A consumer brand wants a robot vacuum with a mop pad to sell under its own name, made under contract. Its buyers have flats with hard floors, short rugs, pets and low sofas. They want daily sweeping and a damp wipe in one pass, and no wrestling with hair: the main sweeping part must come out without tools. The robot must not fall down stairs, and must feel furniture before it shoves it. It works in dust and damp at 5 to 40 °C.

It charges on the brand's present dock, whose two sprung pins stand 80 mm apart and touch the underside 43 mm behind the nose, at 15 V and 0.8 A.

The maker moulds and assembles small appliances. Its largest press takes a moulding 350 mm across, and its line has no soldering, so every lead must plug in.

| Target | Value |
|---|---|
| Volume | 100,000 a year |
| Ex-works cost | US$60 at most |
| Width, loose bristles excepted | 360 mm at most |
| Height on the floor | 85 mm at most |
| Mass, dry | 3.0 kg at most |
| Dust; water | 250 ml each at least |
| Suction | 3,000 Pa |
| Electrical rating | 10.8 V, 28 W |
| Run on a charge | 45 min at least |
| Speed | 0.25 m/s at least |
| Peak torque at each driven wheel | 0.4 N m |
| Sweep beyond the body | 35 mm at least |
| Rug edges and door strips | 8 mm |
| Stair edges | stops when driving forward |
| Battery pack | certified to IEC 62133 |

The designer's answer:

I measure z from the top glass toward the floor, y forward from the centre and x to the robot's left. Laden, I expect 2.5 kg plus 0.35 kg of water and dust, so 28 N. If the caster carries almost nothing, each drive wheel carries 14 N.

**What sets the height**

A laser turret would navigate best, but it adds about 20 mm. Under the 85 mm limit that leaves a 65 mm body and wheels of about 58 mm, and the turret eats into the US$60. I steer by wheel encoders and infrared instead. Now the wheel sets the height: a 68 mm tyre, 1 mm of air, a 1.7 mm well roof and 4.3 mm to the outside make 75 mm. The body is 320 mm across, which the 350 mm press can mould in one piece.

**Wheels that follow the floor**

Fixed axles would lose grip when the nose rides up on a rug. Each wheel therefore hangs on an arm that swings 27.4° and gives 25 mm of travel. The motor lies in a sleeve that is also the arm's pivot, so its leads only twist.

At 5,000 rpm the motor needs a large reduction. Three stages of 12 to 38 teeth and one of 14 to 26 give 59:1, hence 85 rpm and 0.30 m/s. Rated torque is 0.0025 × 59 × 0.75 = 0.11 N m, or 3.2 N of push per wheel. At the 0.4 N m peak the last mesh carries 0.4 / 0.0104 = 38 N. On 4 mm of face at module 0.8, with a form factor of 0.33, that is 36 MPa, which moulded acetal stands for short peaks. The stage before it is 3.9 mm wide for the same reason.

The wheel overhangs its inner bronze bush by 11 mm, and the bushes are 13 mm apart. The inner one sees 14 × 24 / 13 = 26 N, or 2.2 MPa on 4 × 3 mm. Ball bearings would only add cost.

A tension spring presses the wheel down with about 4 N when out and 7 N when in. That is less than its share of the weight, so on flat floor the arms rest on their stops and the height stays fixed.

**Keeping the nose down**

The full box hangs behind the axle, which sits at y 6.6. I estimate the laden centre of mass, mop off, at y 10 with two steel blocks in the nose. Each is 25 × 25 × 30 mm, 147 g. Without them it moves to (2.85 × 10 − 0.294 × 124) / 2.56 = −3, and the robot sits back on its roller's guard. Dead weight is an ugly cure, but sawn bar is cheap. It leaves only 3.4 mm ahead of the axle, so a start above about 1 m/s² lifts the nose; the drive must ramp up gently.

**Dirt from floor to box**

The wheel wells leave 192 mm between them. A motor in line with the roller would take 47 mm of that and its coupling and bearings some 20 more, leaving about 125 mm. I lay the motor alongside and drive by toothed belt, 14 to 32 teeth, which keeps the roller 148 mm long. It turns at 1,300 rpm with about 0.035 N m.

Its blades sweep 0.4 mm past the floor and throw grit up a 47° ramp, under a hood, into a 99 × 11 mm throat. Air then passes the box, foam and a pleated filter before the fan, so the fan stays clean. I buy the blower complete. Its 50 mm impeller at 26,000 rpm has a tip speed of 68 m/s, and ρu² is 5,600 Pa, so 3,000 Pa asks for a pressure coefficient of 0.54.

Two side brushes of 72 mm radius, 133 mm from the centre, reach 45 mm past the rim. Bought gearmotors drive them.

**One box for dust and water**

Two drawers would need two latches and two sets of rails. One box slides out at the rear: dust in front, water behind, and a pump in a dry pocket let into the water side. A wick would go on wetting the floor at the dock. The pump stops, and a check valve that opens at 100 mbar holds back the full tank's 5 mbar. Four jets wet the cloth behind its leading edge. A sponge gasket seals both air windows and pushes the box back onto its latch.

**Feeling furniture and stairs**

The bumper is half the rim and moves 3.5 mm. Two leaf springs push it out with about 3.7 N, rising to 7 N at the stop. A 0.3 m/s knock carries 0.13 J and the leaves absorb only 0.02 J, so the stops take the rest. Two switches, one at 53° to each side, tell left from right. Cliff sensors look down at the nose and at 52° to each side, and for reversing behind each drive wheel, in the strip between its well and the mop.

**Making 100,000 a year**

Nearly everything structural is moulded ABS, which is cheap, tough and easy to weld. The arms are PC-ABS because they hold warm motors. Gears, latch and caster fork are acetal because they slide or snap. Walls lean 0.6° for release, and edges where mould halves shut on each other lean 3°. The chassis opens along z, with one side core for the throat. Springy strip and dock contacts are stamped, special pins are headed, foam seals are die cut.

The battery is a bought pack of three 18650 cells, stacked in a triangle. That takes 37 mm of length where a flat row takes 56.

**Leads, assembly, service**

One board lies above the battery with sockets round its edges. Leads have keyed plugs and run under the top shell, with combs where they could be pinched. The dock contacts have push-on tabs. The other electrical parts are to be bought with their leads fitted, and the board with its key switch soldered on, so nothing is soldered on the line.

The chassis takes contacts, weights, caster, brush motors, belt drive, fan and ducts. Wheel modules drop in from below under screwed covers. The board follows, then the box, the top shell on seven screws and the bumper, and last the battery, roller, guard, side brushes and mop. The roller's guard unclips, and the caster's roller prises out. A side brush needs one screw undone.

**Check against the brief**

The model that follows still lacks the changes I ask for below; they hold up its release.

- Volume: the processes suit it, though the cloth is sewn and the roller's core drilled; the line's capacity is to be tested.
- Cost: not costed. No turret, brushed drive motors and plain bushes serve it.
- Width: met, 320 mm. The cloth's corners stand 5 mm outside the body's circle, so 330 mm in a turn, and can rub skirtings.
- Height: met, 75 mm.
- Mass: 2.5 kg by estimate, to be weighed.
- Dust: met by volume, 194 × 47 × 38 mm less 49 ml for the filter frame is about 300 ml. Only some 120 ml of it lies below the inlet, so how full it gets before it chokes is to be tested. Water: met, 57 cm² by 50 mm is about 280 ml.
- Suction: the blower is rated at 3,000 Pa; losses at the roller are to be tested. The gasket has least squeeze where the box tips.
- Rating: 10.8 V met. Fan 16, wheels 4.3, brushes 2, pump 0.5 and roller motor's shaft 5.3 W make 28 W before the roller motor's losses and the board's draw, so firmware must cap the load; the total is to be tested.
- Run: to be tested; 27 Wh at 28 W is 58 min.
- Speed: met, 0.30 m/s at the motor's rated speed; cloth drag is to be tested.
- Wheel torque: 0.017 × 0.55 A × 59 × 0.75 = 0.41 N m, too close on guessed gear losses, so it is to be measured and the current limit raised if short. That puts about 36 MPa on the last two meshes. The axle's 3 mm hexagon presses the ABS hub with some 34 MPa at its corners, so that joint is to be tested.
- Sweep: met, 45 mm.
- 8 mm edges: missed, and my chief doubt. The caster's fork, 3.5 mm off the floor, meets the edge before its roller does. So can the side brushes' arms, at 2.1 mm, which must sit higher or give way. The guard runs 2.5 mm off the floor, and with the caster up on the edge its rear drops by about 4 mm, so it will rub. The fork needs a flatter nose to ramp the roller up, for a 24 mm roller alone, its axle 4 mm above the edge, takes a push of √(12² − 4²) / 4 = 2.8 times its load. Guard, water jets and the rail that feeds them must clear the floor while the caster is up, and slide over a door strip without catching, which may cost some pick-up. Ramp and heights have to be worked out together; the push and grip they need are to be tested.
- Stairs: to be tested, forward and in reverse. With sensors at the front alone it could back off a step and fall on someone, so the rear pair looks down 41 mm behind where the drive wheels touch the floor. From 0.30 m/s, braking at 2 m/s² takes 0.3² / 4 = 23 mm, which leaves 18 mm. But the mop, some 0.1 kg at y −95, brings the centre of mass back to (2.75 × 10 − 0.1 × 95) / 2.85 = 6.3, about over the axle, and with that mass some 35 mm up, braking throws its load another 35 × 2 / 9.8 = 7 mm back. The edge must stay that far behind the wheels or the robot tips over it, so about 11 mm, or 0.04 s, is left to react. The mop holder's edge stands under 2 mm behind their lenses; that it doesn't pass for floor is to be tested too.
- Furniture: missed at 0.30 m/s. The switches trip with 1.7 mm of bumper travel left, and braking takes 23 mm. The infrared sensors must first slow the robot to well below 0.08 m/s, for at that speed braking alone uses up the 1.7 mm.
- Dust and damp, 5 to 40 °C: not shown. The board has no coating in the model yet; that and the motors' heat at 40 °C are to be settled.
- Main roller without tools: met, though the mop must come off first to let the guard out.
- Dock pins: met, 2 × 40 = 80 mm apart and 160 − 117 = 43 mm behind the nose; charging takes 8.8 W, before the charger's losses, of the dock's 12 W. Plugged leads: met at the board and the dock contacts; elsewhere it rests on parts bought with their leads fitted.
- IEC 62133: certificate to come with the pack.

Nothing senses the mop holder, so the owner must take it off before the robot crosses rugs. That breaks the single pass: the holder needs a lift, or the brand must agree to do without. Some chassis seats still have sharp inside corners, where a drop could start a crack; they need a radius before tooling.

design.py (build123d, millimetres) builds the pieces and their assembly, and ends with product, the parts list, where each made piece names the folder of its shop programs. Its other words: bodies: what moves as one, the first standing still; joins: how the copies of a body hold; joints: a tree, each at 0 in the pose drawn; after: joints that move first; holds_by: the pair that keeps a setting, or hand, or load; stops: copies that meet at the end of a range; couples: gears, screws, belts and cables; followers: pushed along until they touch; springs: their two ends; cables: drawn only; order: each copy with the way it comes from, and how far; show: about six seconds of the product at work; comes_out: pulls right out; limbs: a latch, tab or flap that bends as part of its piece; yearly: how many are made in a year; spec: the ratings, loads, sizes and flows of such a product; drives: what moves each axis; tools: tool points with their payload. Part 1 of 4:

FILE: design.py
"""Robot vacuum with mop pad, lying on its top: z = 0 is the glass, +y is forward, +x is the robot's left."""

from functools import cache
from math import acos, atan, cos, degrees, hypot, pi, radians, sin, sqrt, tan

from build123d import *


# Mouldings
WALL, TUB, THIN = 2.0, 1.7, 1.5  # shells, wells inside them, small cases
DRAFT, RIB, RIB_EDGE = 0.6, 1.1, 52
SHUT_OFF = 3  # the lean of an edge along which the mould's halves shut on each other
CORNER, THIN_CORNER, ROOT = 0.9, 0.75, 0.5  # inside radii of shells and wells, of small cases, and at the roots of ribs and bosses
SEAM = 0.25  # gap round covers
PILOT, CLEAR, BOSS, HEAD_ROOM = 1.75, 2.5, 5.0, 5.6  # for 2.2 thread-forming screws
BIG_PILOT, BIG_CLEAR, BIG_BOSS = 2.3, 3.2, 6.6  # for 2.9 thread-forming screws
SMALL_PILOT, SWITCH_PEG = 1.6, 1.95  # for the lever switches' 2 mm screws and holes

# Body
BODY_R, FRONT_R, FLAT_R, SKIRT = 160, 149.2, 137.5, 2.2
FLOOR, BELLY, RIM, PARTING = 75, 65, 57, 55  # the floor in use, the flat belly, the rim's lower edge, the shells' seam
OVER = 72  # a height beyond the belly, for features that the belly trims
JOINT, CEILING, GLASS_R, GLASS = 21, 4, 140, 2  # front walls' seam, inside of the top, top plate
GLASS_TAPE, GLASS_TAPES, GLASS_TAPE_R, TAPE_POCKET = (60, 20, 0.6), 6, 120, 0.5  # pads of foam tape, each in a pocket, let shell and glass grow apart
SEAM_Y, SEAM_SLANT = -2.8, 0.6  # where the body ends behind the bumper
RAMP_Y, NOSE_Y, NOSE_X, RAMP = 103, 109, 56, 0.13
DEEP_SCREWS = [(-60.3, 124.5), (60.3, 124.5), (-13.8, 12.2), (-150, -9), (150, -9), (-114, -88), (114, -88)]
DEEP_D, DEEP_SEAT = 7.6, 18
CLIFF_ANGLES, CLIFF_R, CLIFF_SIZE, CLIFF_FACE, CLIFF_SEAT = (-52.3, 0, 52.3), 147.6, (27.4, 7.4), 60.8, 54
CONTACT_X, CONTACT_Y, CONTACT_SIZE, CONTACT_T, PLINTH = 40, 117, (22, 15.5), 0.46, 64.4
CONTACT_TAB, CONTACT_BEND = 5, 0.5
TERMINAL_X, TERMINAL_W, TERMINAL_L = 6.3, 2.8, 10  # flat tab for a 2.8 x 0.5 push-on receptacle, DIN 46244
CLIFF_SLOT, BAFFLE = (9, 3.3), 1.2  # the way for a four-pole JST SH plug, 7 x 2.8; the wall between lamp and receiver
REAR_CLIFF, REAR_CLIFF_DROP = (112, -34.3), BELLY - CLIFF_FACE  # behind each drive wheel, ahead of the mop; so much nearer the floor than those in front
CLIFF_RELIEF = (0.45, 2.4, 1.6)  # depth, width and height of a notch at each end of the pocket, for the window's gate
WEIGHT_AT, WEIGHT_W, WEIGHT_L, WEIGHT_SEAT = (38.5, 124), 25, 30, 55  # two nose weights keep the caster down with a full tank
SPRUE_AT, SPRUE_D, GATE_ROOM = (-5, 41), 4, 0.5  # the chassis is fed in its middle, through a post; a dimple in the top shell clears its vestige

# Battery: three 18650 cells in a triangle
HATCH = [(-68.3, 39.5, 3), (35, 39.5, 3), (35, 96.3, 3), (-42.5, 96.3, 4), (-68.3, 76.7, 4)]
HATCH_SEAT, HATCH_SCREWS, HATCH_TONGUES, HATCH_BOSS = 63, [(-43.8, 89.7), (27.1, 89.7)], (-40, 14), 60
LABEL = [(-51, 49.2, 2), (17, 49.2, 2), (17, 85, 2), (-47.5, 85, 1), (-51, 81.5, 1)]
LABEL_T, HATCH_LIP = 0.2, 16
CELL_D, PACK_L, PACK_X, PACK_Y, PACK_TOP = 18.6, 69, -15.5, 65, 26.8

# Drive wheels
WHEEL_R, WHEEL_W, WHEEL_X, HUB_R, LUGS = 34, 18, 107.2, 29, 40
PIVOT_Y, PIVOT_Z, ARM_X, ARM_DROP, ARM_SWING = 60, 44.5, 118, 23.7, 27.4
WELL_X, WELL_Y, ARM_WELL_X, ARM_WELL_Y, ARM_ROOF = (96, 119.7), (-28.6, 51.3), 137.3, -10.5, 23
COVER = [(70.3, 35.5, 9), (WELL_X[0], 35.5), WELL_X[:1] + WELL_Y[1:] + (2,), (BODY_R, WELL_Y[1]), (BODY_R, 79), (70.3, 79, 6)]
COVER_SEAT, COVER_SCREWS, COVER_SCREW_Z = 58.9, [(84, 71.7), (77.5, 41.7)], 62.6
COVER_GATE = (139.2, 52.4)  # a small flat at the cover's outer corner takes the gate
SLEEVE_R, SLEEVE_L, SLEEVE_BORE, SADDLES = 14.2, 28, 25.1, [(92, 13.95), (114, 14.18)]  # the motor's sleeve is the pivot, with 0.1 of play all round
FINE, COARSE, PINION, SPUR, LAST_PINION, OUTPUT = 0.5, 0.8, 12, 38, 14, 26  # modules and teeth
SHIFT, BACKLASH, FACE, WIDE_FACE, STAGE, END_PLAY = 0.25, 0.08, 1.7, 3.9, 2.1, 0.25  # the slow stages are wide enough for 0.4 N m at the wheel
PIN_PITCH = FINE * (PINION + SPUR) / 2
ARM_L = 3 * PIN_PITCH + COARSE * (LAST_PINION + OUTPUT) / 2
WHEEL_RATIO = (SPUR / PINION) ** 3 * OUTPUT / LAST_PINION
ARM_HALF, ARM_END_R, ARM_SEAM, ARM_T, FIRST_GEAR = 12, 13.5, 6, 16, 1.8
ARM_SCREWS, GEAR_PINS = [(-8.5, 0), (49, 15), (49, -15)], (10, 14, 16)
PIN_SEAT, PIN_SLOT = 2.04, 0.2  # the first pin locates the lid; the other two lie in slots, so far each way along the arm
PINION_L = 3.6  # its free end carries the gate, 0.8 clear of the lid
GEAR_GATE_R, GATE_GROOVE = 8.1, 0.4  # the output gear's gate runs in a groove of the lid, 0.7 clear
HORN_L, HORN_W, HORN_T, HORN_HOLE = 34, 8, 3, 2.4
SPRING_X, SPRING_D, SPRING_WIRE, POST_Y, POST_D = ARM_X + ARM_SEAM - HORN_T / 2, 6.4, 0.7, -8, 4  # it presses a wheel down with less than its share of the weight
AXLE_D, AXLE_END_D, BUSH_D, BUSH_L = 4, 3.5, 7, 3
DROP_SWITCH, DROP_LANE, DROP_LANE_Z = (132.5, 36), 70.5, 9  # its wires pass ahead of the horn

# Caster
CASTER_Y, CASTER_WELL_R, CASTER_FLAT, CASTER_SEAT, SOCKET_END = 119.3, 23, 97.8, 40, 26
FORK_R, FORK_BASE, TRAIL, CASTER_R, CASTER_W, CASTER_PIN, STEM_D = 20.7, 48.2, 8, 12, 19, 2.5, 4
STEM_PLAY, PIN_NECK = 0.12, 2.2  # the roller's pin snaps through this neck, and is prised out to clear hair

# Side brushes
BRUSH_X, BRUSH_Y, BRUSH_ANGLES = 90, 98, {-1: 255, 1: 284}
MOUND_R, MOUND_Z, DISH_R, DISH_Z = 39, 67.6, 14.8, 60.5
BRUSH_HUB_R, BRUSH_ARM_R, BRUSH_R, BRUSH_Z, TUFT_Z, TUFT_D, TUFT_ROOT, BRUSH_SQUARE = 13.8, 30, 72, 61.7, 70.5, 2.8, 7, 5
TUFT_SLOPE = 12  # the floor bends the tips back by some 4 mm
GEARMOTOR_ANGLE, GEARMOTOR_EARS, GEARMOTOR_SEAT = 165, [(6, 14), (6, -14), (37, 0)], 52

# Roller, guard and belt
ROLLER_Y, ROLLER_Z, ROLLER_R, CORE_R, CORE_HALF, CHAMBER_R, CHAMBER_X = -21, 56, 19, 10, 74, 21, 77.7
ROWS, CHEVRON, BLADE_T, BLADE_ROOT, BLADE_HALF, BLADE_R = 4, 4, 2, 6.2, 71.5, 19.4  # the blades sweep 0.4 past the floor
BRISTLE_XS, BRISTLE_D, BRISTLE_DEPTH, DRILL_POINT = [2.3 + 4.6 * k for k in range(5)] + [30.7 + 4.6 * k for k in range(9)], 2, 4.4, 140
ROLLER_TURN, CORE_BORE, FLANGE_D, FLANGE_T = 13, 5.2, 25, 1.6
PEG, BLOCK, BLOCK_L, BLOCK_X, ROLLER_PIN, ROLLER_FLOAT = 6.6, 14, 8, 78.3, 3, 0.15
GUARD_X, GUARD_Y, GUARD_FACE, GUARD_BAR, OPENING_Y = (-84, 92), (-57, 3), 72.5, 68.5, (-39, -1)
GUARD_TABS, LATCH_X, WIRE_X, WIRE_D, WIRE_Y = (-53, 64.3), 46, 25.7, 1, (-41.5, 1.2)
CLAMP_SCREWS, CLAMP_SCREW_Z = [(x, -48.2) for x in (-67.6, -24.2, 24.2, 67.6)], 70
BULGE = [(-34.7, 50), (-34.5, 69.5, 13), (-14, 69.5, 15), (3.5, 63.3), (3.7, 50)]
PEG_DRIVE, PEG_PLAY, ROLLER_TILT = (1.2, 5.7), 0.55, 6  # the depths between which peg and socket are straight; the play lets the roller tilt out
BELT_PITCH, BELT_SMALL, BELT_LARGE, BELT_SPAN, BELT_ANGLE, BELT_X = 2, 14, 32, 43.6, 37, -80  # 6.4 teeth of the small pulley are in mesh
BELT_SET = 0.8  # the motor slides so far each way in its slots, to tension the belt
BELT_SEAM, BELT_SCREWS, BELT_FEET = 10.5, [(14, 15), (14, -15), (BELT_SPAN + 16.5, 0)], [(-21, 25), (35.5, 43)]
FOOT_X = BELT_X + 4.5

# Air way
THROAT_X, THROAT_Z, BULKHEAD_Y, SILL_Y = 50, (36.5, 47.5), -55.1, -55.5
CHUTE_Y, CHUTE_ANGLE, CHUTE_LIP = (-52.5, -39.5), 47, 45.5  # a ramp carries the scraper's slope on up to the box, under a hood
INLET_Z, FLAP_T, FLAP_LAP, FLAP_SWING = (33.5, THROAT_Z[1]), 0.5, 1.5, 60
FAN_AT, FAN_R, FAN_Z, FAN_EARS, FAN_EAR_R, FAN_SEAT, FAN_EYE = (26, 13.5), 29.5, (19.5, 33), (15, 135, 195), 34.5, 32, 24
GROMMET = 4.5
LID_SPRUE_AT = (0, ROLLER_Y)  # the intake lid's gate, under a second dimple
MOUTH_X, MOUTH_Z, DUCT_LID, INTAKE_FLOOR = (-62, 30), (13.5, 20.5), 4.3, 17
INTAKE_EARS, EXHAUST_EARS, EXHAUST_SEAT = [(-46, -20), (-67, -47)], [(66, -24), (130, -26.5)], 21
EXHAUST_X, EXHAUST_Y, OUTLET_Y, VENT_Y = (33.5, 55.5), (-51, -31.5), -15.5, (-65, -31.5)
GASKET_T, GASKET_W = 3, 3  # soft EPDM sponge, 20 kPa at a squeeze of 25 %: some 23 N on the box, which backs onto its latch

# Dust and water box
BAY_X, BOX_X, BOX_Y, BOX_TOP, BOX_RIM, BOX_BASE, BAY_TOP = 100.5, 100, -56.4, 8.5, 10.2, 62.8, 7
DIVIDER_Y, FILTER_SEAT, FILTER_SIZE, FILTER_Y, FILTER_DEPTH = -108, 23, (130, 32), -83.5, 12
DRY_X, DRY_Y, PUMP_Y, PUMP_SIZE, LATCH_TRAVEL, LATCH_Y, LATCH_T = 15.2, -120, -132, (20, 12), 3, -153.1, 3.2
LATCH_PLAY = 0.1  # in the tank lid's slot, on the side that bears the gasket's push
CHIMNEY, MOP_LEDGE, FILL_AT, FILL_D, NOZZLE_AT = (85.7, -114), 53.5, (52, -128), 14, (10.5, -144.5)
SEAL_W, SEAL_T, SEAL_SQUEEZE, LEAD_IN = 2, 2, 0.55, 1  # rings of the same sponge round the dust lid and the filter frame: some 10 N to push each in
HOSE_D, NIPPLE_D, HOSE_NOTCH = 3, 2.6, 4.8  # silicone hose 2 x 3
VALVE_D, VALVE_Z = 6, (40, 57)  # it opens at 100 mbar; the full tank's head is 5
JET_PITCH, JET_Y, JET_FORK, JET_D, CHANNEL, RAIL_LET_IN = 56, -86, 10, 1, (2.4, 1.3), 0.4  # four jets behind the cloth's leading edge, fed by ways of equal length
JETS = [(JET_PITCH * (k - 1.5), JET_Y) for k in range(4)]
RAIL_END = -116  # of the rails on which the box slides

# Mop
CLOTH = dict(x=150, y=-39.5, notch=(-87.5, 96, -57.3), r=172.5, centre=15)
HOLDER_Z, CLOTH_T, BINDING = (65.4, 70.4), 5, 3.5  # the floor presses the pile in by 0.4
TAPES, TAPE_SIZE = [(-122, -52.5), (122, -52.5), (-60, -70.5), (0, -70.5), (60, -70.5), (-45, -132), (45, -132)], (44, 20)  # five hold the leading edge
HOOK_W, HOOK_CATCH, HOOK_BACK, JET_HOLE = 4, 1.1, 58, 5

# Bumper
BUMPER_TRAVEL, BUMPER_Z, STRIP_R, STRIP_Z, FLANGE_R = 3.5, (0.6, 55.3), 152.7, 57.5, 146.5
BUMPER_SCREWS, BUMPER_SCREW_R, KEEPER_ANGLES = (9.8, 44.2, 83.8), 156.8, (-66, -24, 24, 66)
NOTCH_Y, NOTCH_Z, VEE_AT, VEE_HALF = 10, 52, (147, 24), 4.5  # a notch in the rim at each end of the bumper
VEE_ANGLE, BUMPER_PEG = 35, 3.6  # the leaves draw a peg into its V; a hit from the side moves it 2.7 along a flank
WINDOW_Z, WINDOW_X, EYE_ANGLES, EYE_R, EYE_SEAT = (8, 20), 125, (-40, 0, 40), 135.5, 9.5
LEAF_ANGLE, LEAF_T, LEAF_W, LEAF_L, LEAF_BEND, LEAF_SCREW_R, LEAF_R, LEAF_SEAT = 32.5, 0.46, 8, 46, 2.8, 141.5, 149.4, 19
LEAF_FOOT_W, LEAF_HOLES = 14, (-3.6, 3.6)
BUMP_ANGLE, BUMP_R, BUMP_SEAT = 53, 141, 13  # a hit from the front trips both switches, one from the side only the nearer

# Board, key and switch panel
BOARD_X, BOARD_Y, BOARD_Z, BOARD_T = 64, (44, 114), 20, 1.6
BOARD_SCREWS, KEY_AT, KEY_D, KEY_TRAVEL = [(-44, 60), (44, 60), (-30, 100), (30, 100)], (0, 84), 16, 0.3
SOCKET_Z, BATTERY_SOCKET, CLIFF_LEAD, LANE_PITCH = BOARD_Z - 2.5, (23, 75.5), 2.4, 2.6
LANES, COMB_YS = {"jack": (-87, 1.2), "rocker": (-79, 1.6), "pump": (-71, 1.2)}, (-8, -24)  # x and wire size of each pair along the top shell; the combs that grip them
SWITCH_LEAD, GH_PITCH = 1, 1.25  # the switches have JST GH plugs, which fit no motor's socket
SIDE_SOCKETS = {"drop": 50, "wheel": 62, "cliff": 74, "bump": 82, "eye": 91.5, "brush": 103}  # y of each, on both side edges
FRONT_SOCKETS = {"eye": -12, "dock": 0, "cliff": 11}  # x of each
REAR_SOCKETS = {"jack": -52.5, "rocker": -41, "pump": -30, "roller": -21.5, "right cliff": -12, "left cliff": 38, "fan": 49}
PANEL_ANGLE, PANEL_SIZE, PANEL_Z, PANEL_R, ROCKER_X, JACK_X = 110, (46, 22), 27, 151, -7, 14
PANEL_FLANGE, PANEL_LET_IN = 2.5, 1


# Sketches and solids that many pieces use
def rect(x0, x1, y0, y1, r=0):
    with BuildSketch() as sketch:
        with Locations(((x0 + x1) / 2, (y0 + y1) / 2)):
            Rectangle(abs(x1 - x0), abs(y1 - y0))
        if r:
            fillet(sketch.vertices(), r)
    return sketch.sketch


def rects(w, h, *places, r=0):
    with BuildSketch() as sketch:
        with Locations(*places or [(0, 0)]):
            RectangleRounded(w, h, r) if r else Rectangle(w, h)
    return sketch.sketch


def discs(d, *places):
    with BuildSketch() as sketch:
        with Locations(*places or [(0, 0)]):
            Circle(d / 2)
    return sketch.sketch


def hexagon(flats):
    with BuildSketch() as sketch:
        RegularPolygon(flats / 2, 6, major_radius=False)
    return sketch.sketch


def outline(*corners):
    """A polygon of corners (x, y) or, rounded, (x, y, radius)."""
    points = [tuple(c[:2]) for c in corners]
    clockwise = sum(a[0] * b[1] - a[1] * b[0] for a, b in zip(points, points[1:] + points[:1])) < 0
    with BuildSketch() as sketch:
        Polygon(*(points[::-1] if clockwise else points), align=None)
        for x, y, r in (c for c in corners if len(c) > 2):
            fillet(sketch.vertices().sort_by_distance((x, y, 0))[0], r)
    return sketch.sketch


def grown(sketch, by):
    if not by:
        return sketch
    with BuildSketch() as wider:
        add(sketch)
        offset(amount=by, kind=Kind.INTERSECTION)
    return wider.sketch


def both(shape, about=Plane.YZ):
    """A shape and its mirror image."""
    return [shape, shape.mirror(about)]


def sides(places):
    return [(side * x, y) for side in (-1, 1) for x, y in places]


def polar(r, angle, centre=(0, 0)):
    return centre[0] + r * cos(radians(angle)), centre[1] + r * sin(radians(angle))


def ahead(angle):
    """Turns what is drawn at the nose round the body, toward +x."""
    return Rot(0, 0, -angle)


def slab(sketch, start, end, plane=Plane.XY):
    with BuildPart() as solid:
        extrude(plane.offset(start) * sketch, amount=end - start, dir=plane.z_dir)
    return solid.part


def drafted(sketch, start, end, angle=DRAFT, plane=Plane.XY):
    """The sketch at start, extruded to end; its sides lean in on the way."""
    neutral = Plane(plane.offset(start).origin, z_dir=plane.z_dir * (end - start))
    solids = slab(sketch, start, end, plane).solids()
    upright = lambda solid: [f for f in solid.faces() if abs(f.normal_at().dot(plane.z_dir)) < 0.01]
    return Part([solid.draft(upright(solid), neutral, angle) for solid in solids])


def edges_at(shape, *levels, axis=Axis.Z):
    """The edges that lie flat at these levels."""
    return [edge for edge in shape.edges() if any(all(abs((edge @ t).dot(axis.direction) - level) < 0.01 for t in (0, 0.4, 1)) for level in levels)]


def rim(faces):
    """The edges round a patch of faces."""
    edges = [edge for face in faces for edge in face.edges()]
    return [edge for edge in edges if sum(edge.is_same(other) for other in edges) == 1]


def cupped(sketch, mouth, floor, r, angle=DRAFT):
    """A drafted pocket, with a radius round its floor."""
    with BuildPart() as pocket:
        add(drafted(sketch, mouth, floor, angle))
        fillet(edges_at(pocket, floor), r)
    return pocket.part


def footed(shape, level=BELLY - WALL, r=CORNER):
    """A wall, rib or boss, with a radius round its root in a floor at this level."""
    floor = slab(discs(4 * BODY_R), level, FLOOR)
    with BuildPart() as wall:
        add([shape, floor])
        fillet([edge for edge in edges_at(wall, level) if edge.length < 4 * BODY_R], r)
        add(floor, mode=Mode.SUBTRACT)
    return wall.part


def turned(*corners, at=(0, 0)):
    """A profile of corners (r, z), revolved about z."""
    with BuildPart() as solid:
        revolve(Plane.XZ * outline(*corners), Axis.Z)
    return Pos(*at) * solid.part


def bosses(places, tip, root, d=BOSS):
    """Round bosses, d across at the tip."""
    return drafted(discs(d, *places), tip, root, -DRAFT)


def holes(d, places, start, end):
    return slab(discs(d, *places), start, end)


def seats(d, places, mouth, end, lead=0.4):
    """Straight bores with a lead-in."""
    inside = mouth + (lead if end > mouth else -lead)
    return Part([turned((0, mouth), (d / 2 + lead, mouth), (d / 2, inside), (d / 2, end), (0, end), at=at).solid() for at in places])


def pilots(places, mouth, end):
    return drafted(discs(PILOT + 0.05, *places), mouth, end)


def trough(y, z, r, x0, x1, angle=DRAFT):
    """A round-bottomed pocket along x, open toward the belly."""
    lean = radians(angle)
    out, up = r * cos(lean), z - r * sin(lean)
    wide = out + (OVER - up) * tan(lean)
    with BuildSketch() as profile:
        with BuildLine():
            ThreePointArc((y - out, up), (y, z - r), (y + out, up))
            Polyline((y + out, up), (y + wide, OVER), (y - wide, OVER), (y - out, up))
        make_face()
    return slab(profile.sketch, x0 - 2, x1 + 2, Plane.YZ) & drafted(rect(x0, x1, y - 2 * r, y + 2 * r), OVER, z - r - 1, angle)


def hull(r0, r1, span):
    """Two circles on the x axis and the tangents between them."""
    lean = degrees(acos((r0 - r1) / span))
    a, b = polar(r0, lean), polar(r1, lean, (span, 0))
    with BuildSketch() as sketch:
        with BuildLine():
            ThreePointArc(a, (-r0, 0), (a[0], -a[1]))
            Line((a[0], -a[1]), (b[0], -b[1]))
            ThreePointArc((b[0], -b[1]), (span + r1, 0), b)
            Line(b, a)
        make_face()
    return sketch.sketch


def strokes(width, *runs):
    """Round-ended strokes, each from one point to another."""
    with BuildSketch() as sketch:
        for start, end in ((Vector(a), Vector(b)) for a, b in runs):
            SlotCenterPoint((start + end) / 2, end, width)
    return sketch.sketch


def comb(wires, tip, root, depth):
    """A rib along x with a slot for each wire (x, d), which is pressed in."""
    xs, end = [x for x, _ in wires], tip + (depth if root > tip else -depth)
    return drafted(rect(min(xs) - 2.4, max(xs) + 2.4, -RIB / 2, RIB / 2), tip, root, -DRAFT) - [drafted(rects(d + 0.1, 4, (x, 0)), end, tip, -DRAFT) for x, d in wires]


def spur(module, teeth, shift=0.0):
    """Involute teeth at 20 degrees, the first on +x."""
    pitch, pressure = module * teeth / 2, radians(20)
    base, tip, root = pitch * cos(pressure), pitch + module * (1 + shift), pitch - module * (1.25 - shift)
    thick = module * (pi / 2 + 2 * shift * tan(pressure)) - BACKLASH
    involute = lambda angle: tan(angle) - angle
    half = lambda r: degrees(thick / 2 / pitch + involute(pressure) - involute(acos(min(base / r, 1))))
    radii = (root, (root + tip) / 2 + 0.1 * module, tip)
    with BuildSketch() as sketch:
        with BuildLine():
            for k in range(teeth):
                middle, following = 360 * k / teeth, 360 * (k + 1) / teeth
                rising, falling = ([polar(r, middle + way * half(r)) for r in radii] for way in (-1, 1))
                ThreePointArc(*rising)
                Line(rising[2], falling[2])
                ThreePointArc(*falling)
                Line(falling[0], polar(root, following - half(root)))
        make_face()
    return sketch.sketch


# The underside, from which chassis, hatch and wheel covers are cut
def cone(flat_r, flat_z, slope):
    far = BODY_R + 12
    return turned((0, -20), (far, -20), (far, flat_z - (far - flat_r) * slope), (flat_r, flat_z), (0, flat_z))


def above_ramp(y, z, slope, x0=-200, x1=200):
    return slab(outline((y - 30, z + 30 * slope), (y + 80, z - 80 * slope), (y + 80, 90), (y - 30, 90)), x0, x1, Plane.YZ)


@cache
def underside():
    with BuildPart() as mound:
        add(turned((0, 50), (MOUND_R + 3, 50), (MOUND_R + 3, BELLY - 0.9), (MOUND_R - 6.5, MOUND_Z - 0.7, 45), (DISH_R, MOUND_Z), (0, MOUND_Z), at=(BRUSH_X, BRUSH_Y)))
        add(cone(FLAT_R - 4, MOUND_Z + 0.5, 0.55), mode=Mode.INTERSECT)
        add(above_ramp(RAMP_Y, MOUND_Z + 0.2, 0.42), mode=Mode.SUBTRACT)
    with BuildPart() as belly:
        add(cone(FLAT_R, BELLY, (BELLY - RIM) / (BODY_R - FLAT_R)))
        add([above_ramp(NOSE_Y, BELLY, RAMP), *both(above_ramp(RAMP_Y, BELLY, RAMP, NOSE_X))], mode=Mode.SUBTRACT)
        add(both(mound.part))
        plinths = rects(29.5, 21.3, *sides([(CONTACT_X, CONTACT_Y - 0.3)]), r=3.5)
        add(slab(plinths, 50, PLINTH))
        add(slab(plinths, PLINTH, OVER), mode=Mode.SUBTRACT)
    return belly.part


def belly(inset=0.0):
    return Pos(0, 0, -inset) * underside()


def behind(y):
    """All that lies behind the slanted seam between body and bumper, which meets the rim at y."""
    far, near = BODY_R + 30, FLAT_R - 10
    at = lambda x: y + SEAM_SLANT * (BODY_R - x)
    return outline((-far, -far), (far, -far), (far, at(far)), (near, at(near)), (-near, at(near)), (-far, at(far)))


def plan(front=0.0, rear=0.0):
    """The body from below, less a margin at the front and one at the rear."""
    return discs(2 * (FRONT_R - front)) + (discs(2 * (BODY_R - rear)) & behind(SEAM_Y - 1.2 * rear))


def front_arc(margin=0.0):
    """The sector in which the chassis has its front wall."""
    y = SEAM_Y + SEAM_SLANT * (BODY_R - FRONT_R) + 2 - margin
    return rect(-BODY_R - 40, BODY_R + 40, y, BODY_R + 40)


def cliff_places():
    return [ahead(angle) * Pos(0, CLIFF_R) for angle in CLIFF_ANGLES]


def cliff_pockets():
    """Those in front and the two that watch the floor in reverse."""
    return cliff_places() + [Pos(x, y, REAR_CLIFF_DROP) for x, y in sides([REAR_CLIFF])]


def cover_outline(grow=0.0):
    w, h = CLIFF_SIZE
    clear = 1.6 - grow
    return grown(outline(*COVER), grow) - cliff_places()[-1] * rect(0, w / 2 + clear, -h / 2 - clear, 40)


def gearmotor_place(side):
    return Location((side * BRUSH_X, BRUSH_Y, GEARMOTOR_SEAT), (0, 0, 90 + side * (GEARMOTOR_ANGLE - 90)))


def spot(place):
    return place.position.X, place.position.Y


GEARMOTOR_SCREWS = [spot(gearmotor_place(side) * Pos(*ear)) for side in (-1, 1) for ear in GEARMOTOR_EARS]
FAN_SCREWS = [polar(FAN_EAR_R, angle, FAN_AT) for angle in FAN_EARS]
LEAF_SCREWS = sides([spot(ahead(LEAF_ANGLE) * Pos(x, LEAF_SCREW_R)) for x in LEAF_HOLES])
SWITCH_SIZE, SWITCH_HOLES = (12.8, 6.5, 5.8), 3.25  # subminiature lever switch


def end_edges(well):
    """Where a well that lies along x meets its end walls."""
    return [edge for face in well.faces() if abs(face.normal_at().X) > 0.9 for edge in face.edges() if edge.center().Z < OVER - 1]


def wheel_wells(grow):
    """The left wheel's well with those of its arm, motor and cover; grown, their walls."""
    rear, front, top = WELL_Y[0] - grow, PIVOT_Y - 17 + grow, FLOOR - 2 * WHEEL_R - 1 - grow
    lean, r = (OVER - top) * tan(radians(DRAFT)), WHEEL_R + grow
    arch = outline((rear, OVER), (rear + lean, top, r), (front - lean, top, r), (front, OVER))
    inside_wall = discs(2 * (FRONT_R - 2.3 + 0.8 * grow))
    down = lambda sketch, depth: drafted(sketch, OVER, depth - grow)
    box = lambda x0, x1, y0, y1, r=2: rect(x0 - grow, x1 + grow, y0 - grow, y1 + grow, r + grow)
    with BuildPart() as wheel:
        add(slab(arch, WELL_X[0] - 5, ARM_X + 5, Plane.YZ) & down(rect(WELL_X[0] - grow, ARM_X - 0.1 + grow, -50, 70), 0))
        fillet(end_edges(wheel), CORNER + grow)
    with BuildSketch() as arm:
        add(box(ARM_X - 1.5, ARM_WELL_X, ARM_WELL_Y, PIVOT_Y + 15.5) & inside_wall)
        fillet(arm.vertices().filter_by(lambda corner: hypot(corner.X, corner.Y) > FRONT_R - 2.4), WALL + grow)
    wells = [footed(wheel.part) if grow else wheel.part,
             down(box(WELL_X[0] + 4, WELL_X[1], WELL_Y[0] + 0.3, 0), BELLY - 3),
             down(box(WELL_X[0] + 0.3, ARM_X + 4, 36, WELL_Y[1] + 3), PIVOT_Z + 3.5),
             footed(down(arm.sketch, ARM_ROOF)) if grow else cupped(arm.sketch, OVER, ARM_ROOF, CORNER),
             down(box(75, 89, PIVOT_Y - 12.5, PIVOT_Y + 8.7), PIVOT_Z - 15.5),
             down((grown(outline(*COVER), SEAM + grow) if grow else cover_outline(SEAM + 0.12)) & discs(2 * (FRONT_R + 2 - 1.6 * grow)), COVER_SEAT)]
    if grow:
        return wells + [trough(PIVOT_Y, PIVOT_Z, SLEEVE_R + 0.4 + grow, 86.6 - grow, ARM_X)]
    (inner_x, inner_r), (outer_x, outer_r) = SADDLES
    wells.append(down(rects(6, 10, (WELL_X[0], PIVOT_Y - 16)), COVER_SEAT))  # the cover's seat opens into the wheel's well
    return wells + [trough(PIVOT_Y, PIVOT_Z, r, x0, x1) for r, x0, x1 in
                    ((13, 86.6, inner_x), (inner_r, ARM_X - SLEEVE_L - 0.6, 98), (SLEEVE_R + 0.4, inner_x + 3, outer_x - 2), (outer_r, 109, ARM_X + 1))]


def horn_slot():
    """The ends of this slot stop the arm."""
    def edge(angle, way):
        at = lambda z: PIVOT_Y - (PIVOT_Z - z) * tan(radians(angle)) + way * (HORN_W / 2 + 0.02) / cos(radians(angle))
        return way * max(way * at(z) for z in (ARM_ROOF, ARM_ROOF - TUB))
    return rect(SPRING_X - HORN_T / 2 - 0.3, SPRING_X + HORN_T / 2 + 0.3, edge(ARM_DROP, -1), edge(ARM_DROP - ARM_SWING, 1))


def middle_wells(grow):
    down = lambda sketch, depth: drafted(grown(sketch, grow), OVER, depth - grow)
    cup = lambda sketch, depth: cupped(grown(sketch, grow), OVER, depth - grow, CORNER + grow)
    foot = lambda well, *level: footed(well, *level) if grow else well
    with BuildSketch() as caster:
        add(discs(2 * CASTER_WELL_R, (0, CASTER_Y)) & rect(-40, 40, CASTER_FLAT, BODY_R))
        fillet(caster.vertices().group_by(Axis.Y)[0], WALL)
    with BuildPart() as chamber:
        add(trough(ROLLER_Y, ROLLER_Z, CHAMBER_R + grow, -CHAMBER_X - grow, CHAMBER_X + grow))
        fillet(end_edges(chamber), CORNER + grow)
    return [down(outline(*HATCH) if grow else grown(outline(*HATCH), SEAM), HATCH_SEAT),
            foot(cup(rect(PACK_X - PACK_L / 2 - 0.8, PACK_X + PACK_L / 2 + 8, PACK_Y - CELL_D - 0.5, PACK_Y + CELL_D + 0.5, 2), PACK_TOP), HATCH_SEAT - TUB),
            down(discs(8.8, *HATCH_SCREWS), HATCH_BOSS),
            cup(caster.sketch, CASTER_SEAT),
            foot(down(discs(DEEP_D, *DEEP_SCREWS), DEEP_SEAT)),
            foot(chamber.part),
            down(rect(CHAMBER_X - 3, BLOCK_X + BLOCK_L + 0.45, ROLLER_Y - BLOCK / 2 - 0.4, ROLLER_Y + BLOCK / 2 + 0.4), ROLLER_Z - BLOCK / 2 - 0.05),
            down(rect(CHAMBER_X - 4, BLOCK_X + 6.5, ROLLER_Y - FLANGE_D / 2, ROLLER_Y + FLANGE_D / 2), ROLLER_Z + 3)]  # room for the flange as the roller is drawn out


def above_chute(depth, half):
    """All that lies above the ramp, or above a face so much under it."""
    rear, front = CHUTE_Y[0] - 5, CHUTE_Y[1] + 1
    z = lambda y: THROAT_Z[1] + (y - CHUTE_Y[0]) * tan(radians(CHUTE_ANGLE)) + depth / cos(radians(CHUTE_ANGLE))
    return slab(outline((rear, z(rear)), (front, z(front)), (front, 30), (rear, 30)), -half - 1, half + 1, Plane.YZ) & drafted(rect(-half, half, rear - 1, front + 1), 30, OVER)


def chute():
    """Below the hood its sides lean, for there the mould's halves shut."""
    taper = drafted(rect(-THROAT_X - 0.7, THROAT_X + 0.7, -70, 0), 30, OVER, SHUT_OFF)
    return drafted(rect(-THROAT_X, THROAT_X, *CHUTE_Y), THROAT_Z[0] - TUB - 1, OVER) & above_chute(0, THROAT_X + 1) & taper


def latch_pocket():
    """The bulkhead runs down to the belly, but for a window at each latch."""
    x, front = CLAMP_SCREWS[-1][0] + 5, ROLLER_Y - CHAMBER_R - TUB - 0.2
    room = cupped(rect(-x, x, SILL_Y + 3, front, 1.5), OVER, THROAT_Z[1] + TUB + 1.5, CORNER) - above_chute(TUB, THROAT_X + TUB)
    window = rect(LATCH_X - LATCH_W / 2 - 1, LATCH_X + LATCH_W / 2 + 1, SILL_Y, front - 6)
    return room + both(drafted(window, BELLY - 1, THROAT_Z[1] + 6.8, SHUT_OFF) + drafted(window, BELLY - 1, OVER, -DRAFT))


def throat():
    return drafted(rect(0.5 - THROAT_X, THROAT_X - 0.5, *THROAT_Z, 2), -SILL_Y + 1, -CHUTE_Y[0] - 0.5, plane=Plane.XZ)


def bumper_notch(grow=0.0):
    (x, y), slope = VEE_AT, tan(radians(VEE_ANGLE))
    notch = outline((x - VEE_HALF, NOTCH_Y), (x + 2 * VEE_HALF, NOTCH_Y), (x + 2 * VEE_HALF, y - 2 * VEE_HALF * slope), VEE_AT, (x - VEE_HALF, y - VEE_HALF * slope))
    return drafted(grown(notch, grow) & discs(2 * (FRONT_R - 0.8)) if grow else notch, NOTCH_Z - grow, OVER, -DRAFT)


def scallops(grow=0.0):
    """Reliefs in the rim, behind the two foremost screws of the bumper."""
    scallop = discs(13 + 2 * grow, polar(FRONT_R + 4.5, 90 - BUMPER_SCREWS[0]))
    return both(drafted(scallop & discs(2 * (FRONT_R - 0.8)) if grow else scallop, PARTING - grow, OVER, -DRAFT))


def weight_cradle():
    (x, y), reach = WEIGHT_AT, WEIGHT_W / 2 + 3
    ribs = rects(2 * reach + 5, RIB, (x - 2.5, y - 8), (x - 2.5, y + 8)) + rects(RIB, 2 * reach, (x - 10, y))
    return footed(drafted(ribs, WEIGHT_SEAT - 10, OVER, -DRAFT), PLINTH - WALL, ROOT) - drafted(rects(WEIGHT_W + 0.2, WEIGHT_W + 0.2, WEIGHT_AT), WEIGHT_SEAT, CASTER_SEAT, -DRAFT)


def rail_reach():
    return drafted(rect(-BODY_R, BODY_R, RAIL_END, 0), BELLY, 0, -SHUT_OFF)


def box_rail():
    x = BAY_X - 0.1
    return slab(outline((x - 5.7, HATCH_SEAT), (x, HATCH_SEAT), (x + 0.07, RIM), (x + 2.5, RIM), (x + 2.4, BELLY), (x - 5.7, BELLY)), 87.5, BODY_R, Plane.XZ) & rail_reach()


def hood_windows():
    return slab(rects(11.6, 4.6, *[(x, GUARD_Y[1] + 2.4) for x in GUARD_TABS]), BELLY - 4, BELLY + 1.8)


def peg_notch():
    return trough(ROLLER_Y, ROLLER_Z, PEG - 0.5, BELT_X - 0.6, -CHAMBER_X + 3, SHUT_OFF)


def bulge(grow=0.0):
    return slab(grown(outline(*BULGE), grow), -WELL_X[0] + (0 if grow else TUB), -CHAMBER_X - (0.1 if grow else TUB), Plane.YZ)


def bay_opening():
    """It leaves a rail at each side, on which the box slides."""
    half = [(BAY_X - 0.1, -BODY_R - 30), (BAY_X - 0.1, -92), (BAY_X - 6, -88), (BAY_X - 6, SILL_Y - 3, 3)]
    return drafted(outline(*half, *[(-x, *rest) for x, *rest in half[::-1]]), OVER, PARTING - 4, -DRAFT)


def chassis_bosses():
    """Places, height of the seat and where the root ends."""
    return [(GEARMOTOR_SCREWS, GEARMOTOR_SEAT, OVER), (FAN_SCREWS, FAN_SEAT, OVER), (LEAF_SCREWS, LEAF_SEAT, OVER), (BOARD_SCREWS, BOARD_Z + BOARD_T, OVER),
            (INTAKE_EARS, INTAKE_FLOOR + THIN, OVER), (EXHAUST_EARS, EXHAUST_SEAT, OVER), *[([(FOOT_X, y)], z, OVER) for y, z in BELT_FEET]]


def rib_runs():
    """Ribs under the belly tie the bosses to the wells, and the bay's walls to the rim.."""
    half, (board_x, board_y) = RIB / 2, BOARD_SCREWS[1]
    across = [(FOOT_X + 6, WELL_X[0], FAN_SCREWS[0][1]), (HATCH[1][0] - 7, COVER[0][0] + 4, board_y), *[(side * (BAY_X + 1), side * BODY_R, y) for side in (-1, 1) for y in (-66, DEEP_SCREWS[-1][1])]]
    along = [(board_x, 0, RAMP_Y), *[(side * WIRE_X, 0, PACK_Y - CELL_D) for side in (-1, 1)]]
    return [(x0, x1, y - half, y + half) for x0, x1, y in across] + [(x - half, x + half, y0, y1) for x, y0, y1 in along]


def make_chassis():
    roof, wall_r = ARM_ROOF - TUB, FRONT_R - SKIRT
    switch_peg, switch_screw = [(DROP_SWITCH[0] + way * SWITCH_HOLES, DROP_SWITCH[1]) for way in (-1, 1)]
    w, h = CLIFF_SIZE
    lug = rect(-w / 2 - TUB, w / 2 + TUB, CLIFF_R - h / 2 - 1.4, BODY_R, 3) & discs(2 * (FRONT_R + 4.4))
    with BuildPart() as room:
        add(drafted(plan(SKIRT, 4), PARTING, OVER) & belly(WALL))
        walls = room.faces().filter_by(lambda face: abs(face.normal_at().Z) < 0.05 and face.bounding_box().min.Z < PARTING + 0.1)
        fillet([edge for edge in rim(walls) if edge.center().Z > PARTING + 0.1], CORNER)
    with BuildPart() as chassis:
        add(drafted(plan(), PARTING, OVER))
        add(room.part, mode=Mode.SUBTRACT)
        # Front wall, lips for the top shell, walls of the box's bay
        add(drafted((discs(2 * FRONT_R) - discs(2 * wall_r)) & front_arc(), PARTING, JOINT))
        add(slab((discs(2 * (BODY_R - SKIRT - 0.2)) - discs(2 * (BODY_R - 4))) & rect(-BODY_R, BODY_R, -108, -20), PARTING - 3, PARTING))
        bay = rect(-BAY_X - 2.7, BAY_X + 2.7, -BODY_R, BULKHEAD_Y + 2.7, 4) & discs(2 * (BODY_R - SKIRT - 0.7))
        add(footed(drafted(bay, OVER, DUCT_LID)) - drafted(rect(-BAY_X, BAY_X, -BODY_R - 5, BULKHEAD_Y, 1.3), OVER, 0, -DRAFT))
        # Walls of the wells
        add(middle_wells(TUB) + [half for well in wheel_wells(TUB) for half in both(well)])
        add(both(drafted(rect(ARM_WELL_X, FRONT_R, 43, 52) & discs(2 * (FRONT_R - 1)), OVER, roof)))
        add(drafted(rect(-THROAT_X - WALL, THROAT_X + WALL, BULKHEAD_Y + 1.5, CHUTE_Y[1] + WALL), OVER, THROAT_Z[0] - TUB))
        add(drafted(rect(-CHAMBER_X + 3, CHAMBER_X - 3, BULKHEAD_Y + 1.4, ROLLER_Y - 10), OVER, THROAT_Z[1] + 1.5))
        fillet([edge for edge in edges_at(chassis, THROAT_Z[1] + 1.5) if abs(edge.center().X) < CHAMBER_X - 5], CORNER)
        add([*both(bumper_notch(TUB)), *scallops(TUB), *both(weight_cradle())])
        add(drafted(discs(2 * (DISH_R + TUB), *sides([(BRUSH_X, BRUSH_Y)])) & discs(2 * (FRONT_R - 1)), OVER, DISH_Z - TUB))
        # Bosses, caster socket, spring posts
        on_mounds, *on_belly = [bosses(places, seat, root, 4.5) for places, seat, root in chassis_bosses()]
        add([on_mounds, *[footed(part, r=ROOT) for part in on_belly]])
        add([bosses(sides(COVER_SCREWS), COVER_SEAT - 8, COVER_SEAT), bosses(HATCH_SCREWS, HATCH_BOSS - 7, HATCH_BOSS), bosses([(0, CASTER_Y)], SOCKET_END, CASTER_SEAT, 8.5)])
        add([bosses(sides([(SPRING_X, POST_Y)]), DUCT_LID, ARM_ROOF, POST_D), drafted(rects(RIB, 9, *sides([(SPRING_X, POST_Y + 4.5)])), roof - 4.5, ARM_ROOF, -DRAFT)])
        add([bosses([SPRUE_AT], DUCT_LID, HATCH_SEAT, SPRUE_D), drafted(rects(2.4, 4, (SPRUE_AT[0], SPRUE_AT[1] + 2.5)), PACK_TOP, HATCH_SEAT, -DRAFT)])
        fork = comb([(0, SWITCH_LEAD)], DROP_LANE_Z - 3, ARM_ROOF, 4.7)
        add([*both(Pos(ARM_X, DROP_LANE) * Rot(0, 0, 90) * fork), *both(Pos(DROP_SWITCH[0], PIVOT_Y - 9) * fork)])
        add(both(ahead(LEAF_ANGLE) * drafted(rects(LEAF_HOLES[1] - LEAF_HOLES[0], RIB, (0, LEAF_SCREW_R)), LEAF_SEAT + 7, OVER, -DRAFT)))
        add([footed(drafted(rect(*run) & discs(2 * (BODY_R - 3)), RIB_EDGE, OVER, -DRAFT), r=ROOT) for run in rib_runs()])
        add([ahead(angle) * drafted(lug, PARTING, OVER) for angle in CLIFF_ANGLES])
        add(footed(drafted(rects(w + 2 * TUB, h + 2 * TUB, *sides([REAR_CLIFF]), r=3), CLIFF_SEAT + REAR_CLIFF_DROP - TUB, OVER, -DRAFT), r=ROOT))
        add(belly(), mode=Mode.INTERSECT)
        # What stands out: cliff sensors' lugs, keepers of the bumper, belt's bulge, hoods for the guard's tabs
        add([ahead(angle) * part for angle in CLIFF_ANGLES for part in (drafted(lug, PARTING, CLIFF_FACE), slab(lug, CLIFF_SEAT - TUB, PARTING))])
        keeper = rect(-6, 6, FRONT_R - 1, BODY_R) & discs(2 * (FRONT_R + 5))
        add([ahead(angle) * slab(keeper, PARTING - WALL, PARTING) for angle in KEEPER_ANGLES])
        add(both(slab(rect(VEE_AT[0] - 1, VEE_AT[0] + VEE_HALF, VEE_AT[1] - 5, VEE_AT[1] + 2), NOTCH_Z + 0.3, PARTING)))
        add(bulge(1.6) & drafted(rect(-WELL_X[0] + 0.1, -CHAMBER_X - 0.2, -50, 20), BELLY - 1, FLOOR))
        add([slab(outline((front, BELLY - 1), (front, BELLY + 3), (front + 5.8, BELLY + 3, 1.5), (front + 6, BELLY - 1)), x - 7.5, x + 7.5, Plane.YZ) for x in GUARD_TABS for front in [GUARD_Y[1] + 0.3]])
        # The wells themselves
        add(middle_wells(0) + [half for well in wheel_wells(0) for half in both(well)], mode=Mode.SUBTRACT)
        add([*both(bumper_notch()), *scallops(), slab(rects(HATCH_LIP + 2 * SEAM, 4, (0, CASTER_FLAT - 1)), HATCH_SEAT, OVER)], mode=Mode.SUBTRACT)
        add([latch_pocket(), chute(), throat(), hood_windows(), peg_notch(), bulge() & drafted(rect(-WELL_X[0] + TUB + 0.1, -CHAMBER_X - TUB - 0.1, -50, 20), BELLY - 3, FLOOR)], mode=Mode.SUBTRACT)
        add(drafted(discs(2 * DISH_R, *sides([(BRUSH_X, BRUSH_Y)])), DISH_Z, OVER, -DRAFT), mode=Mode.SUBTRACT)
        add([place * drafted(rects(w, h, r=1.5), CLIFF_SEAT, OVER, -DRAFT) for place in cliff_pockets()], mode=Mode.SUBTRACT)
        deep, wide, high = CLIFF_RELIEF
        add([place * drafted(rects(w + 2 * deep, wide, r=0.3), CLIFF_FACE - high, OVER, -DRAFT) for place in cliff_pockets()], mode=Mode.SUBTRACT)
        add([bosses(sides([switch_screw]), roof - 0.5, ARM_ROOF - 1, 4.4), bosses(sides([switch_screw]), ARM_ROOF + 5.6, ARM_ROOF - 1, 4.4),
             holes(4.4, sides([switch_peg]), roof - 0.5, roof + 1), holes(SWITCH_PEG, sides([switch_peg]), roof - 3.4, roof)])
        add(drafted(rect(PACK_X + PACK_L / 2 + 0.2, PACK_X + PACK_L / 2 + 8.3, PACK_Y - 4, PACK_Y - 2.6), PACK_TOP - 0.5, PACK_TOP + 15))  # stops the battery
        # The bay, with a rail at each side; the notch for the intake duct
        add(bay_opening(), mode=Mode.SUBTRACT)
        add(both(box_rail()))
        add(drafted(rect(MOUTH_X[0] - THIN - 0.1, MOUTH_X[1] + THIN + 0.1, SILL_Y - 1, SILL_Y + 5), MOUTH_Z[1] + THIN + 0.1, 0, -DRAFT), mode=Mode.SUBTRACT)
        # Slots and cable ways
        add(drafted(rects(6, 6, (LANES["pump"][0], BULKHEAD_Y + 1.5)), BAY_TOP + 1, 0, -DRAFT), mode=Mode.SUBTRACT)
        tabs = [(CONTACT_X, CONTACT_Y + way * (CONTACT_OUT - CONTACT_T / 2)) for way in (-1, 1)]
        add([slab(rects(CONTACT_TAB + 0.1, 1.1, *sides(tabs)) + rects(TERMINAL_W + 0.3, 1.1, *TERMINALS), PLINTH - WALL - 0.3, PLINTH + 1),
             slab(rects(13, 7.3, *[(x, HATCH[0][1] + 0.8) for x in HATCH_TONGUES]), HATCH_SEAT - 3, HATCH_SEAT),
             slab(rects(7, 16, BATTERY_SOCKET, r=0.5), PACK_TOP - 3, PACK_TOP + 1),
             slab(rects(10, 16, *sides([(81.5, PIVOT_Y - 2)]), r=1), PIVOT_Z - 19, PIVOT_Z - 14),
             *both(slab(horn_slot(), roof - 1, ARM_ROOF + 1)),
             *[place * slab(rects(*CLIFF_SLOT, (0, 0.4 - CLIFF_LEAD)), CLIFF_SEAT - 3, CLIFF_SEAT + 1) for place in cliff_pockets()]], mode=Mode.SUBTRACT)
        # Holes
        add([holes(PILOT, places, seat - 1, seat + 6.6) for places, seat, _ in chassis_bosses()], mode=Mode.SUBTRACT)
        add([holes(PILOT, sides(COVER_SCREWS), COVER_SEAT - 6.6, OVER), holes(PILOT, HATCH_SCREWS, HATCH_BOSS - 5.7, OVER),
             holes(SMALL_PILOT, sides([switch_screw]), roof - 1, ARM_ROOF + 4.6),
             holes(BIG_CLEAR, DEEP_SCREWS, DEEP_SEAT - 3, DEEP_SEAT + 1), holes(STEM_D + STEM_PLAY, [(0, CASTER_Y)], SOCKET_END - 1, CASTER_SEAT + 1),
             holes(8.4, sides([(BRUSH_X, BRUSH_Y)]), DISH_Z - 3, DISH_Z + 1)], mode=Mode.SUBTRACT)
    return chassis.part


def make_throat_hood():
    """It closes the chute, and its sloping underside turns grit toward the box.."""
    (rear, front), seat = CHUTE_Y, THROAT_Z[0] - TUB
    wedge = lambda wall: outline((rear - 1, 30), (rear - 1, THROAT_Z[0] - 0.6 - 1.25 * wall), (front, CHUTE_LIP - 1.25 * wall), (front, 30))
    plug = lambda wall: drafted(rect(wall + 0.1 - THROAT_X, THROAT_X - 0.1 - wall, rear + 0.2 + wall, front - 0.1 - wall), seat - THIN, ROLLER_Z) & slab(wedge(wall), -BAY_X, BAY_X, Plane.YZ)
    with BuildPart() as room:
        add(plug(THIN))
        fillet([edge for edge in room.edges() if edge.center().Z > seat - THIN + 0.1], THIN_CORNER)
    with BuildPart() as hood:
        add([slab(rect(-THROAT_X - THIN, THROAT_X + THIN, rear + 0.2, front + THIN), seat - THIN, seat), plug(0)])
        add(room.part, mode=Mode.SUBTRACT)
    return hood.part


def make_nose_weight():
    with BuildPart() as weight:
        extrude(rects(WEIGHT_W, WEIGHT_W), amount=WEIGHT_L)
    return weight.part


def make_battery_hatch():
    rear = HATCH[0][1]
    with BuildPart() as hatch:
        add(drafted(outline(*HATCH) + rect(-HATCH_LIP / 2, HATCH_LIP / 2, PACK_Y, CASTER_FLAT), HATCH_SEAT, OVER) & belly())
        add(drafted(discs(8.2, *HATCH_SCREWS), HATCH_SEAT, HATCH_BOSS))
        add(slab(rects(12, 4.3, *[(x, rear - 0.15) for x in HATCH_TONGUES]), HATCH_SEAT - THIN, HATCH_SEAT))
        add(slab(grown(outline(*LABEL), 0.3), BELLY - LABEL_T - 0.1, OVER), mode=Mode.SUBTRACT)
        add([drafted(discs(HEAD_ROOM, *HATCH_SCREWS), HATCH_BOSS + THIN, OVER, -DRAFT), holes(CLEAR, HATCH_SCREWS, HATCH_BOSS - 1, OVER)], mode=Mode.SUBTRACT)
    return hatch.part


def make_label():
    with BuildPart() as label:
        extrude(outline(*LABEL), amount=LABEL_T)
    return label.part


def cover_blank():
    """It leans along its open edge, where the mould's halves shut."""
    shape = cover_outline() & discs(2 * FRONT_R) & rect(0, COVER_GATE[0], 0, BODY_R)
    return drafted(shape, COVER_SEAT, OVER) - drafted(rect(WELL_X[0] + 0.7, BODY_R, 30, WELL_Y[1] + 0.05, 1.3), COVER_SEAT - 1, OVER, -SHUT_OFF)

def wheel_cover(side):
    with BuildPart() as room:
        add(drafted((cover_outline(-THIN) + rect(WELL_X[0] + THIN, BODY_R, 45, 60)) & discs(2 * (FRONT_R - 3)), COVER_SEAT, OVER) & belly(1.8))
        fillet([edge for edge in rim(room.faces().filter_by(lambda face: face.normal_at().Z > 0.5)) if edge.center().X < WELL_X[1]], THIN_CORNER)
    with BuildPart() as cover:
        add(cover_blank())
        add(room.part, mode=Mode.SUBTRACT)
        add(drafted((discs(8.2, COVER_SCREWS[0]) + discs(10, COVER_SCREWS[1])) & cover_outline(), COVER_SEAT, OVER, -DRAFT))
        for x, r in SADDLES:  # they keep the arm's sleeve in its trough
            add(drafted(rects(2.4, 16, (x, PIVOT_Y)), OVER, PIVOT_Z + 10) - slab(discs(2 * r, (PIVOT_Y, PIVOT_Z)), x - 2, x + 2, Plane.YZ))
        add(belly(), mode=Mode.INTERSECT)
        on_saddle = lambda at: abs(at.Y - PIVOT_Y) < 8.1 and any(abs(at.X - x) < 1.3 for x, _ in SADDLES)
        fillet([edge for edge in cover.edges() if on_saddle(edge.center()) and edge.center().Z > BELLY - WALL and abs((edge % 0.5).Y) > 0.9 and edge.length < 17], ROOT)
        add(turned((0, 60.5), (2.6, 60.5), (2.5, 63.2, 1.2), (0, 63.2), at=(131.5, PIVOT_Y + 2)))
        add([drafted(discs(HEAD_ROOM, *COVER_SCREWS), COVER_SCREW_Z, OVER, -DRAFT), holes(CLEAR, COVER_SCREWS, COVER_SEAT - 1, OVER)], mode=Mode.SUBTRACT)
        if side < 0:
            mirror(about=Plane.YZ, mode=Mode.REPLACE)
    return cover.part


def make_left_wheel_cover():
    return wheel_cover(1)


def make_right_wheel_cover():
    return wheel_cover(-1)


def make_cliff_window():
    """One over the lamp and one over the receiver, with the sensor's baffle between them."""
    w, h = CLIFF_SIZE
    with BuildPart() as window:
        add(drafted(rects(w - 0.2, h - 0.1, r=1.5), CLIFF_FACE - CLIFF_SEAT - 0.3, 0))
        add(drafted(rects(w - 2.4, h - 2.4, r=0.5), 0, CLIFF_FACE - CLIFF_SEAT - 1.6), mode=Mode.SUBTRACT)
        add(drafted(rect(BAFFLE / 2 + 0.05, w, -h, h), CLIFF_FACE - CLIFF_SEAT, -1), mode=Mode.INTERSECT)
    return window.part


def make_cliff_sensor():
    w, h = CLIFF_SIZE
    with BuildPart() as sensor:
        add(slab(rects(w - 2.7, h - 2.7, r=0.5), 0, 1.2))
        add([turned((0, 1.2), (1.6, 1.2), (1.6, 5.1, 1.5), (0, 5.1), at=(x, 0)) for x in (-6, 6)])
        add(slab(rects(BAFFLE, h - 0.2), 0, CLIFF_FACE - CLIFF_SEAT - 0.3))
    return sensor.part


def bent_strip(corners, t, r):
    """The section of a strip whose outer face runs through the corners and turns left, bent to an inside radius r."""
    normal = lambda a, b: Vector(a[1] - b[1], b[0] - a[0]).normalized()
    normals = [normal(a, b) for a, b in zip(corners, corners[1:])]
    mitres = [normals[0], *[(p + q) / (1 + p.dot(q)) for p, q in zip(normals, normals[1:])], normals[-1]]
    inner = [(x + t * m.X, y + t * m.Y) for (x, y), m in zip(corners, mitres)]
    round_off = lambda points, radius: [points[0], *[(*p, radius) for p in points[1:-1]], points[-1]]
    return outline(*round_off(corners, r + t), *round_off(inner, r)[::-1])


CONTACT_OUT, CONTACT_DEPTH, CONTACT_FOLD = CONTACT_SIZE[1] / 2 + CONTACT_BEND + CONTACT_T, WALL + CONTACT_T + 0.03, 3
TERMINALS = [(x + TERMINAL_X, y - CONTACT_OUT + CONTACT_T / 2) for x, y in sides([(CONTACT_X, CONTACT_Y)])]


def contact(*leg):
    """The plate with its terminal and two tabs; leg: the corners of a tab, from its tip."""
    corners = [*leg, (CONTACT_OUT, CONTACT_T)]
    with BuildPart() as plate:
        add(slab(bent_strip(corners + [(-y, z) for y, z in corners[::-1]], CONTACT_T, CONTACT_BEND), -CONTACT_TAB / 2, CONTACT_TAB / 2, Plane.YZ))
        terminal = bent_strip([(0, CONTACT_T), (-CONTACT_OUT, CONTACT_T), (-CONTACT_OUT, -TERMINAL_L)], CONTACT_T, CONTACT_BEND)
        add(slab(terminal, TERMINAL_X - TERMINAL_W / 2, TERMINAL_X + TERMINAL_W / 2, Plane.YZ))
        extrude(rects(*CONTACT_SIZE, r=3), amount=CONTACT_T)
    return plate.part


def make_charging_contact():
    """Its tabs are folded over behind the belly."""
    return contact((CONTACT_OUT - CONTACT_FOLD, -CONTACT_DEPTH), (CONTACT_OUT, -CONTACT_DEPTH))


# Wheel module. Its origin is the pivot on the motor's face; x runs to the axle, z outboard.
def arm_place(side):
    return Location(Plane((side * ARM_X, PIVOT_Y, PIVOT_Z), x_dir=(0, -cos(radians(ARM_DROP)), sin(radians(ARM_DROP))), z_dir=(side, 0, 0)))


PIN_PLACES = [(PIN_PITCH * k, 0) for k in (1, 2, 3)]
GEAR_Z = [FIRST_GEAR + STAGE * k for k in range(3)] + [FIRST_GEAR + 2 * STAGE + WIDE_FACE + 0.3]
CLUSTER_L = STAGE + WIDE_FACE
GEAR_ENDS = [GEAR_Z[0] + CLUSTER_L + END_PLAY, GEAR_Z[1] + CLUSTER_L + END_PLAY, ARM_T - THIN]  # where the lid stops each cluster
MOTOR_SCREWS, MOTOR_THREAD = [(0, -8.5), (0, 8.5)], 4.3  # 370 motor: two M3 at 17


def arm_outline(wall=0.0):
    return discs(2 * (SLEEVE_R - wall)) + rect(0, ARM_L, wall - ARM_HALF, ARM_HALF - wall) + discs(2 * (ARM_END_R - wall), (ARM_L, 0))


def arm_room():
    with BuildSketch() as room:
        add(arm_outline(THIN))
        fillet(room.vertices().filter_by(lambda corner: abs(abs(corner.Y) - ARM_HALF + THIN) < 0.01), THIN)
    return room.sketch


def arm_ears():
    x, y = ARM_SCREWS[1]
    return rects(5.4, 2 * y + 5.4, (x, 0), r=2.6)


def wheel_arm(side):
    with BuildPart() as arm:
        add(drafted(arm_outline() + arm_ears(), ARM_SEAM, 0))
        add(cupped(arm_room(), ARM_SEAM, THIN, THIN_CORNER), mode=Mode.SUBTRACT)
        add(footed(drafted(discs(2 * SLEEVE_R - 0.2), 0, -SLEEVE_L), 0, THIN_CORNER) & drafted(arm_outline(0.07), 0, -SLEEVE_L, 0.3))
        add(cupped(discs(SLEEVE_BORE), -SLEEVE_L, 0, THIN_CORNER), mode=Mode.SUBTRACT)
        add(slab(outline((-HORN_W / 2, side * 13), (HORN_W / 2, side * 13), (HORN_W / 2, side * (HORN_L + 3), 3.5), (-HORN_W / 2, side * (HORN_L + 3), 3.5)), ARM_SEAM - HORN_T, ARM_SEAM))
        add([bosses([at], z - 0.1, 1, 4.2) for at, z in zip(PIN_PLACES, GEAR_Z)] + [bosses(ARM_SCREWS[:1], ARM_SEAM, 1, 4.5)])
        add([holes(BUSH_D + 3, [(ARM_L, 0)], -1, BUSH_L - 1), holes(4.2, PIN_PLACES[1:], -1, 0)])
        add([seats(1.98, [at], z - 0.1, 0, 0.3) for at, z in zip(PIN_PLACES, GEAR_Z)], mode=Mode.SUBTRACT)
        add([pilots(ARM_SCREWS, ARM_SEAM, 0), holes(3.2, MOTOR_SCREWS, 0, 2), seats(6.55, [(0, 0)], 0, THIN), seats(BUSH_D - 0.04, [(ARM_L, 0)], BUSH_L - 1, -1, 0.3),
             holes(HORN_HOLE, [(0, side * HORN_L)], 0, ARM_T)], mode=Mode.SUBTRACT)
    return arm.part


def make_left_arm():
    return wheel_arm(1)


def make_right_arm():
    return wheel_arm(-1)


LID_EAR = 10.5
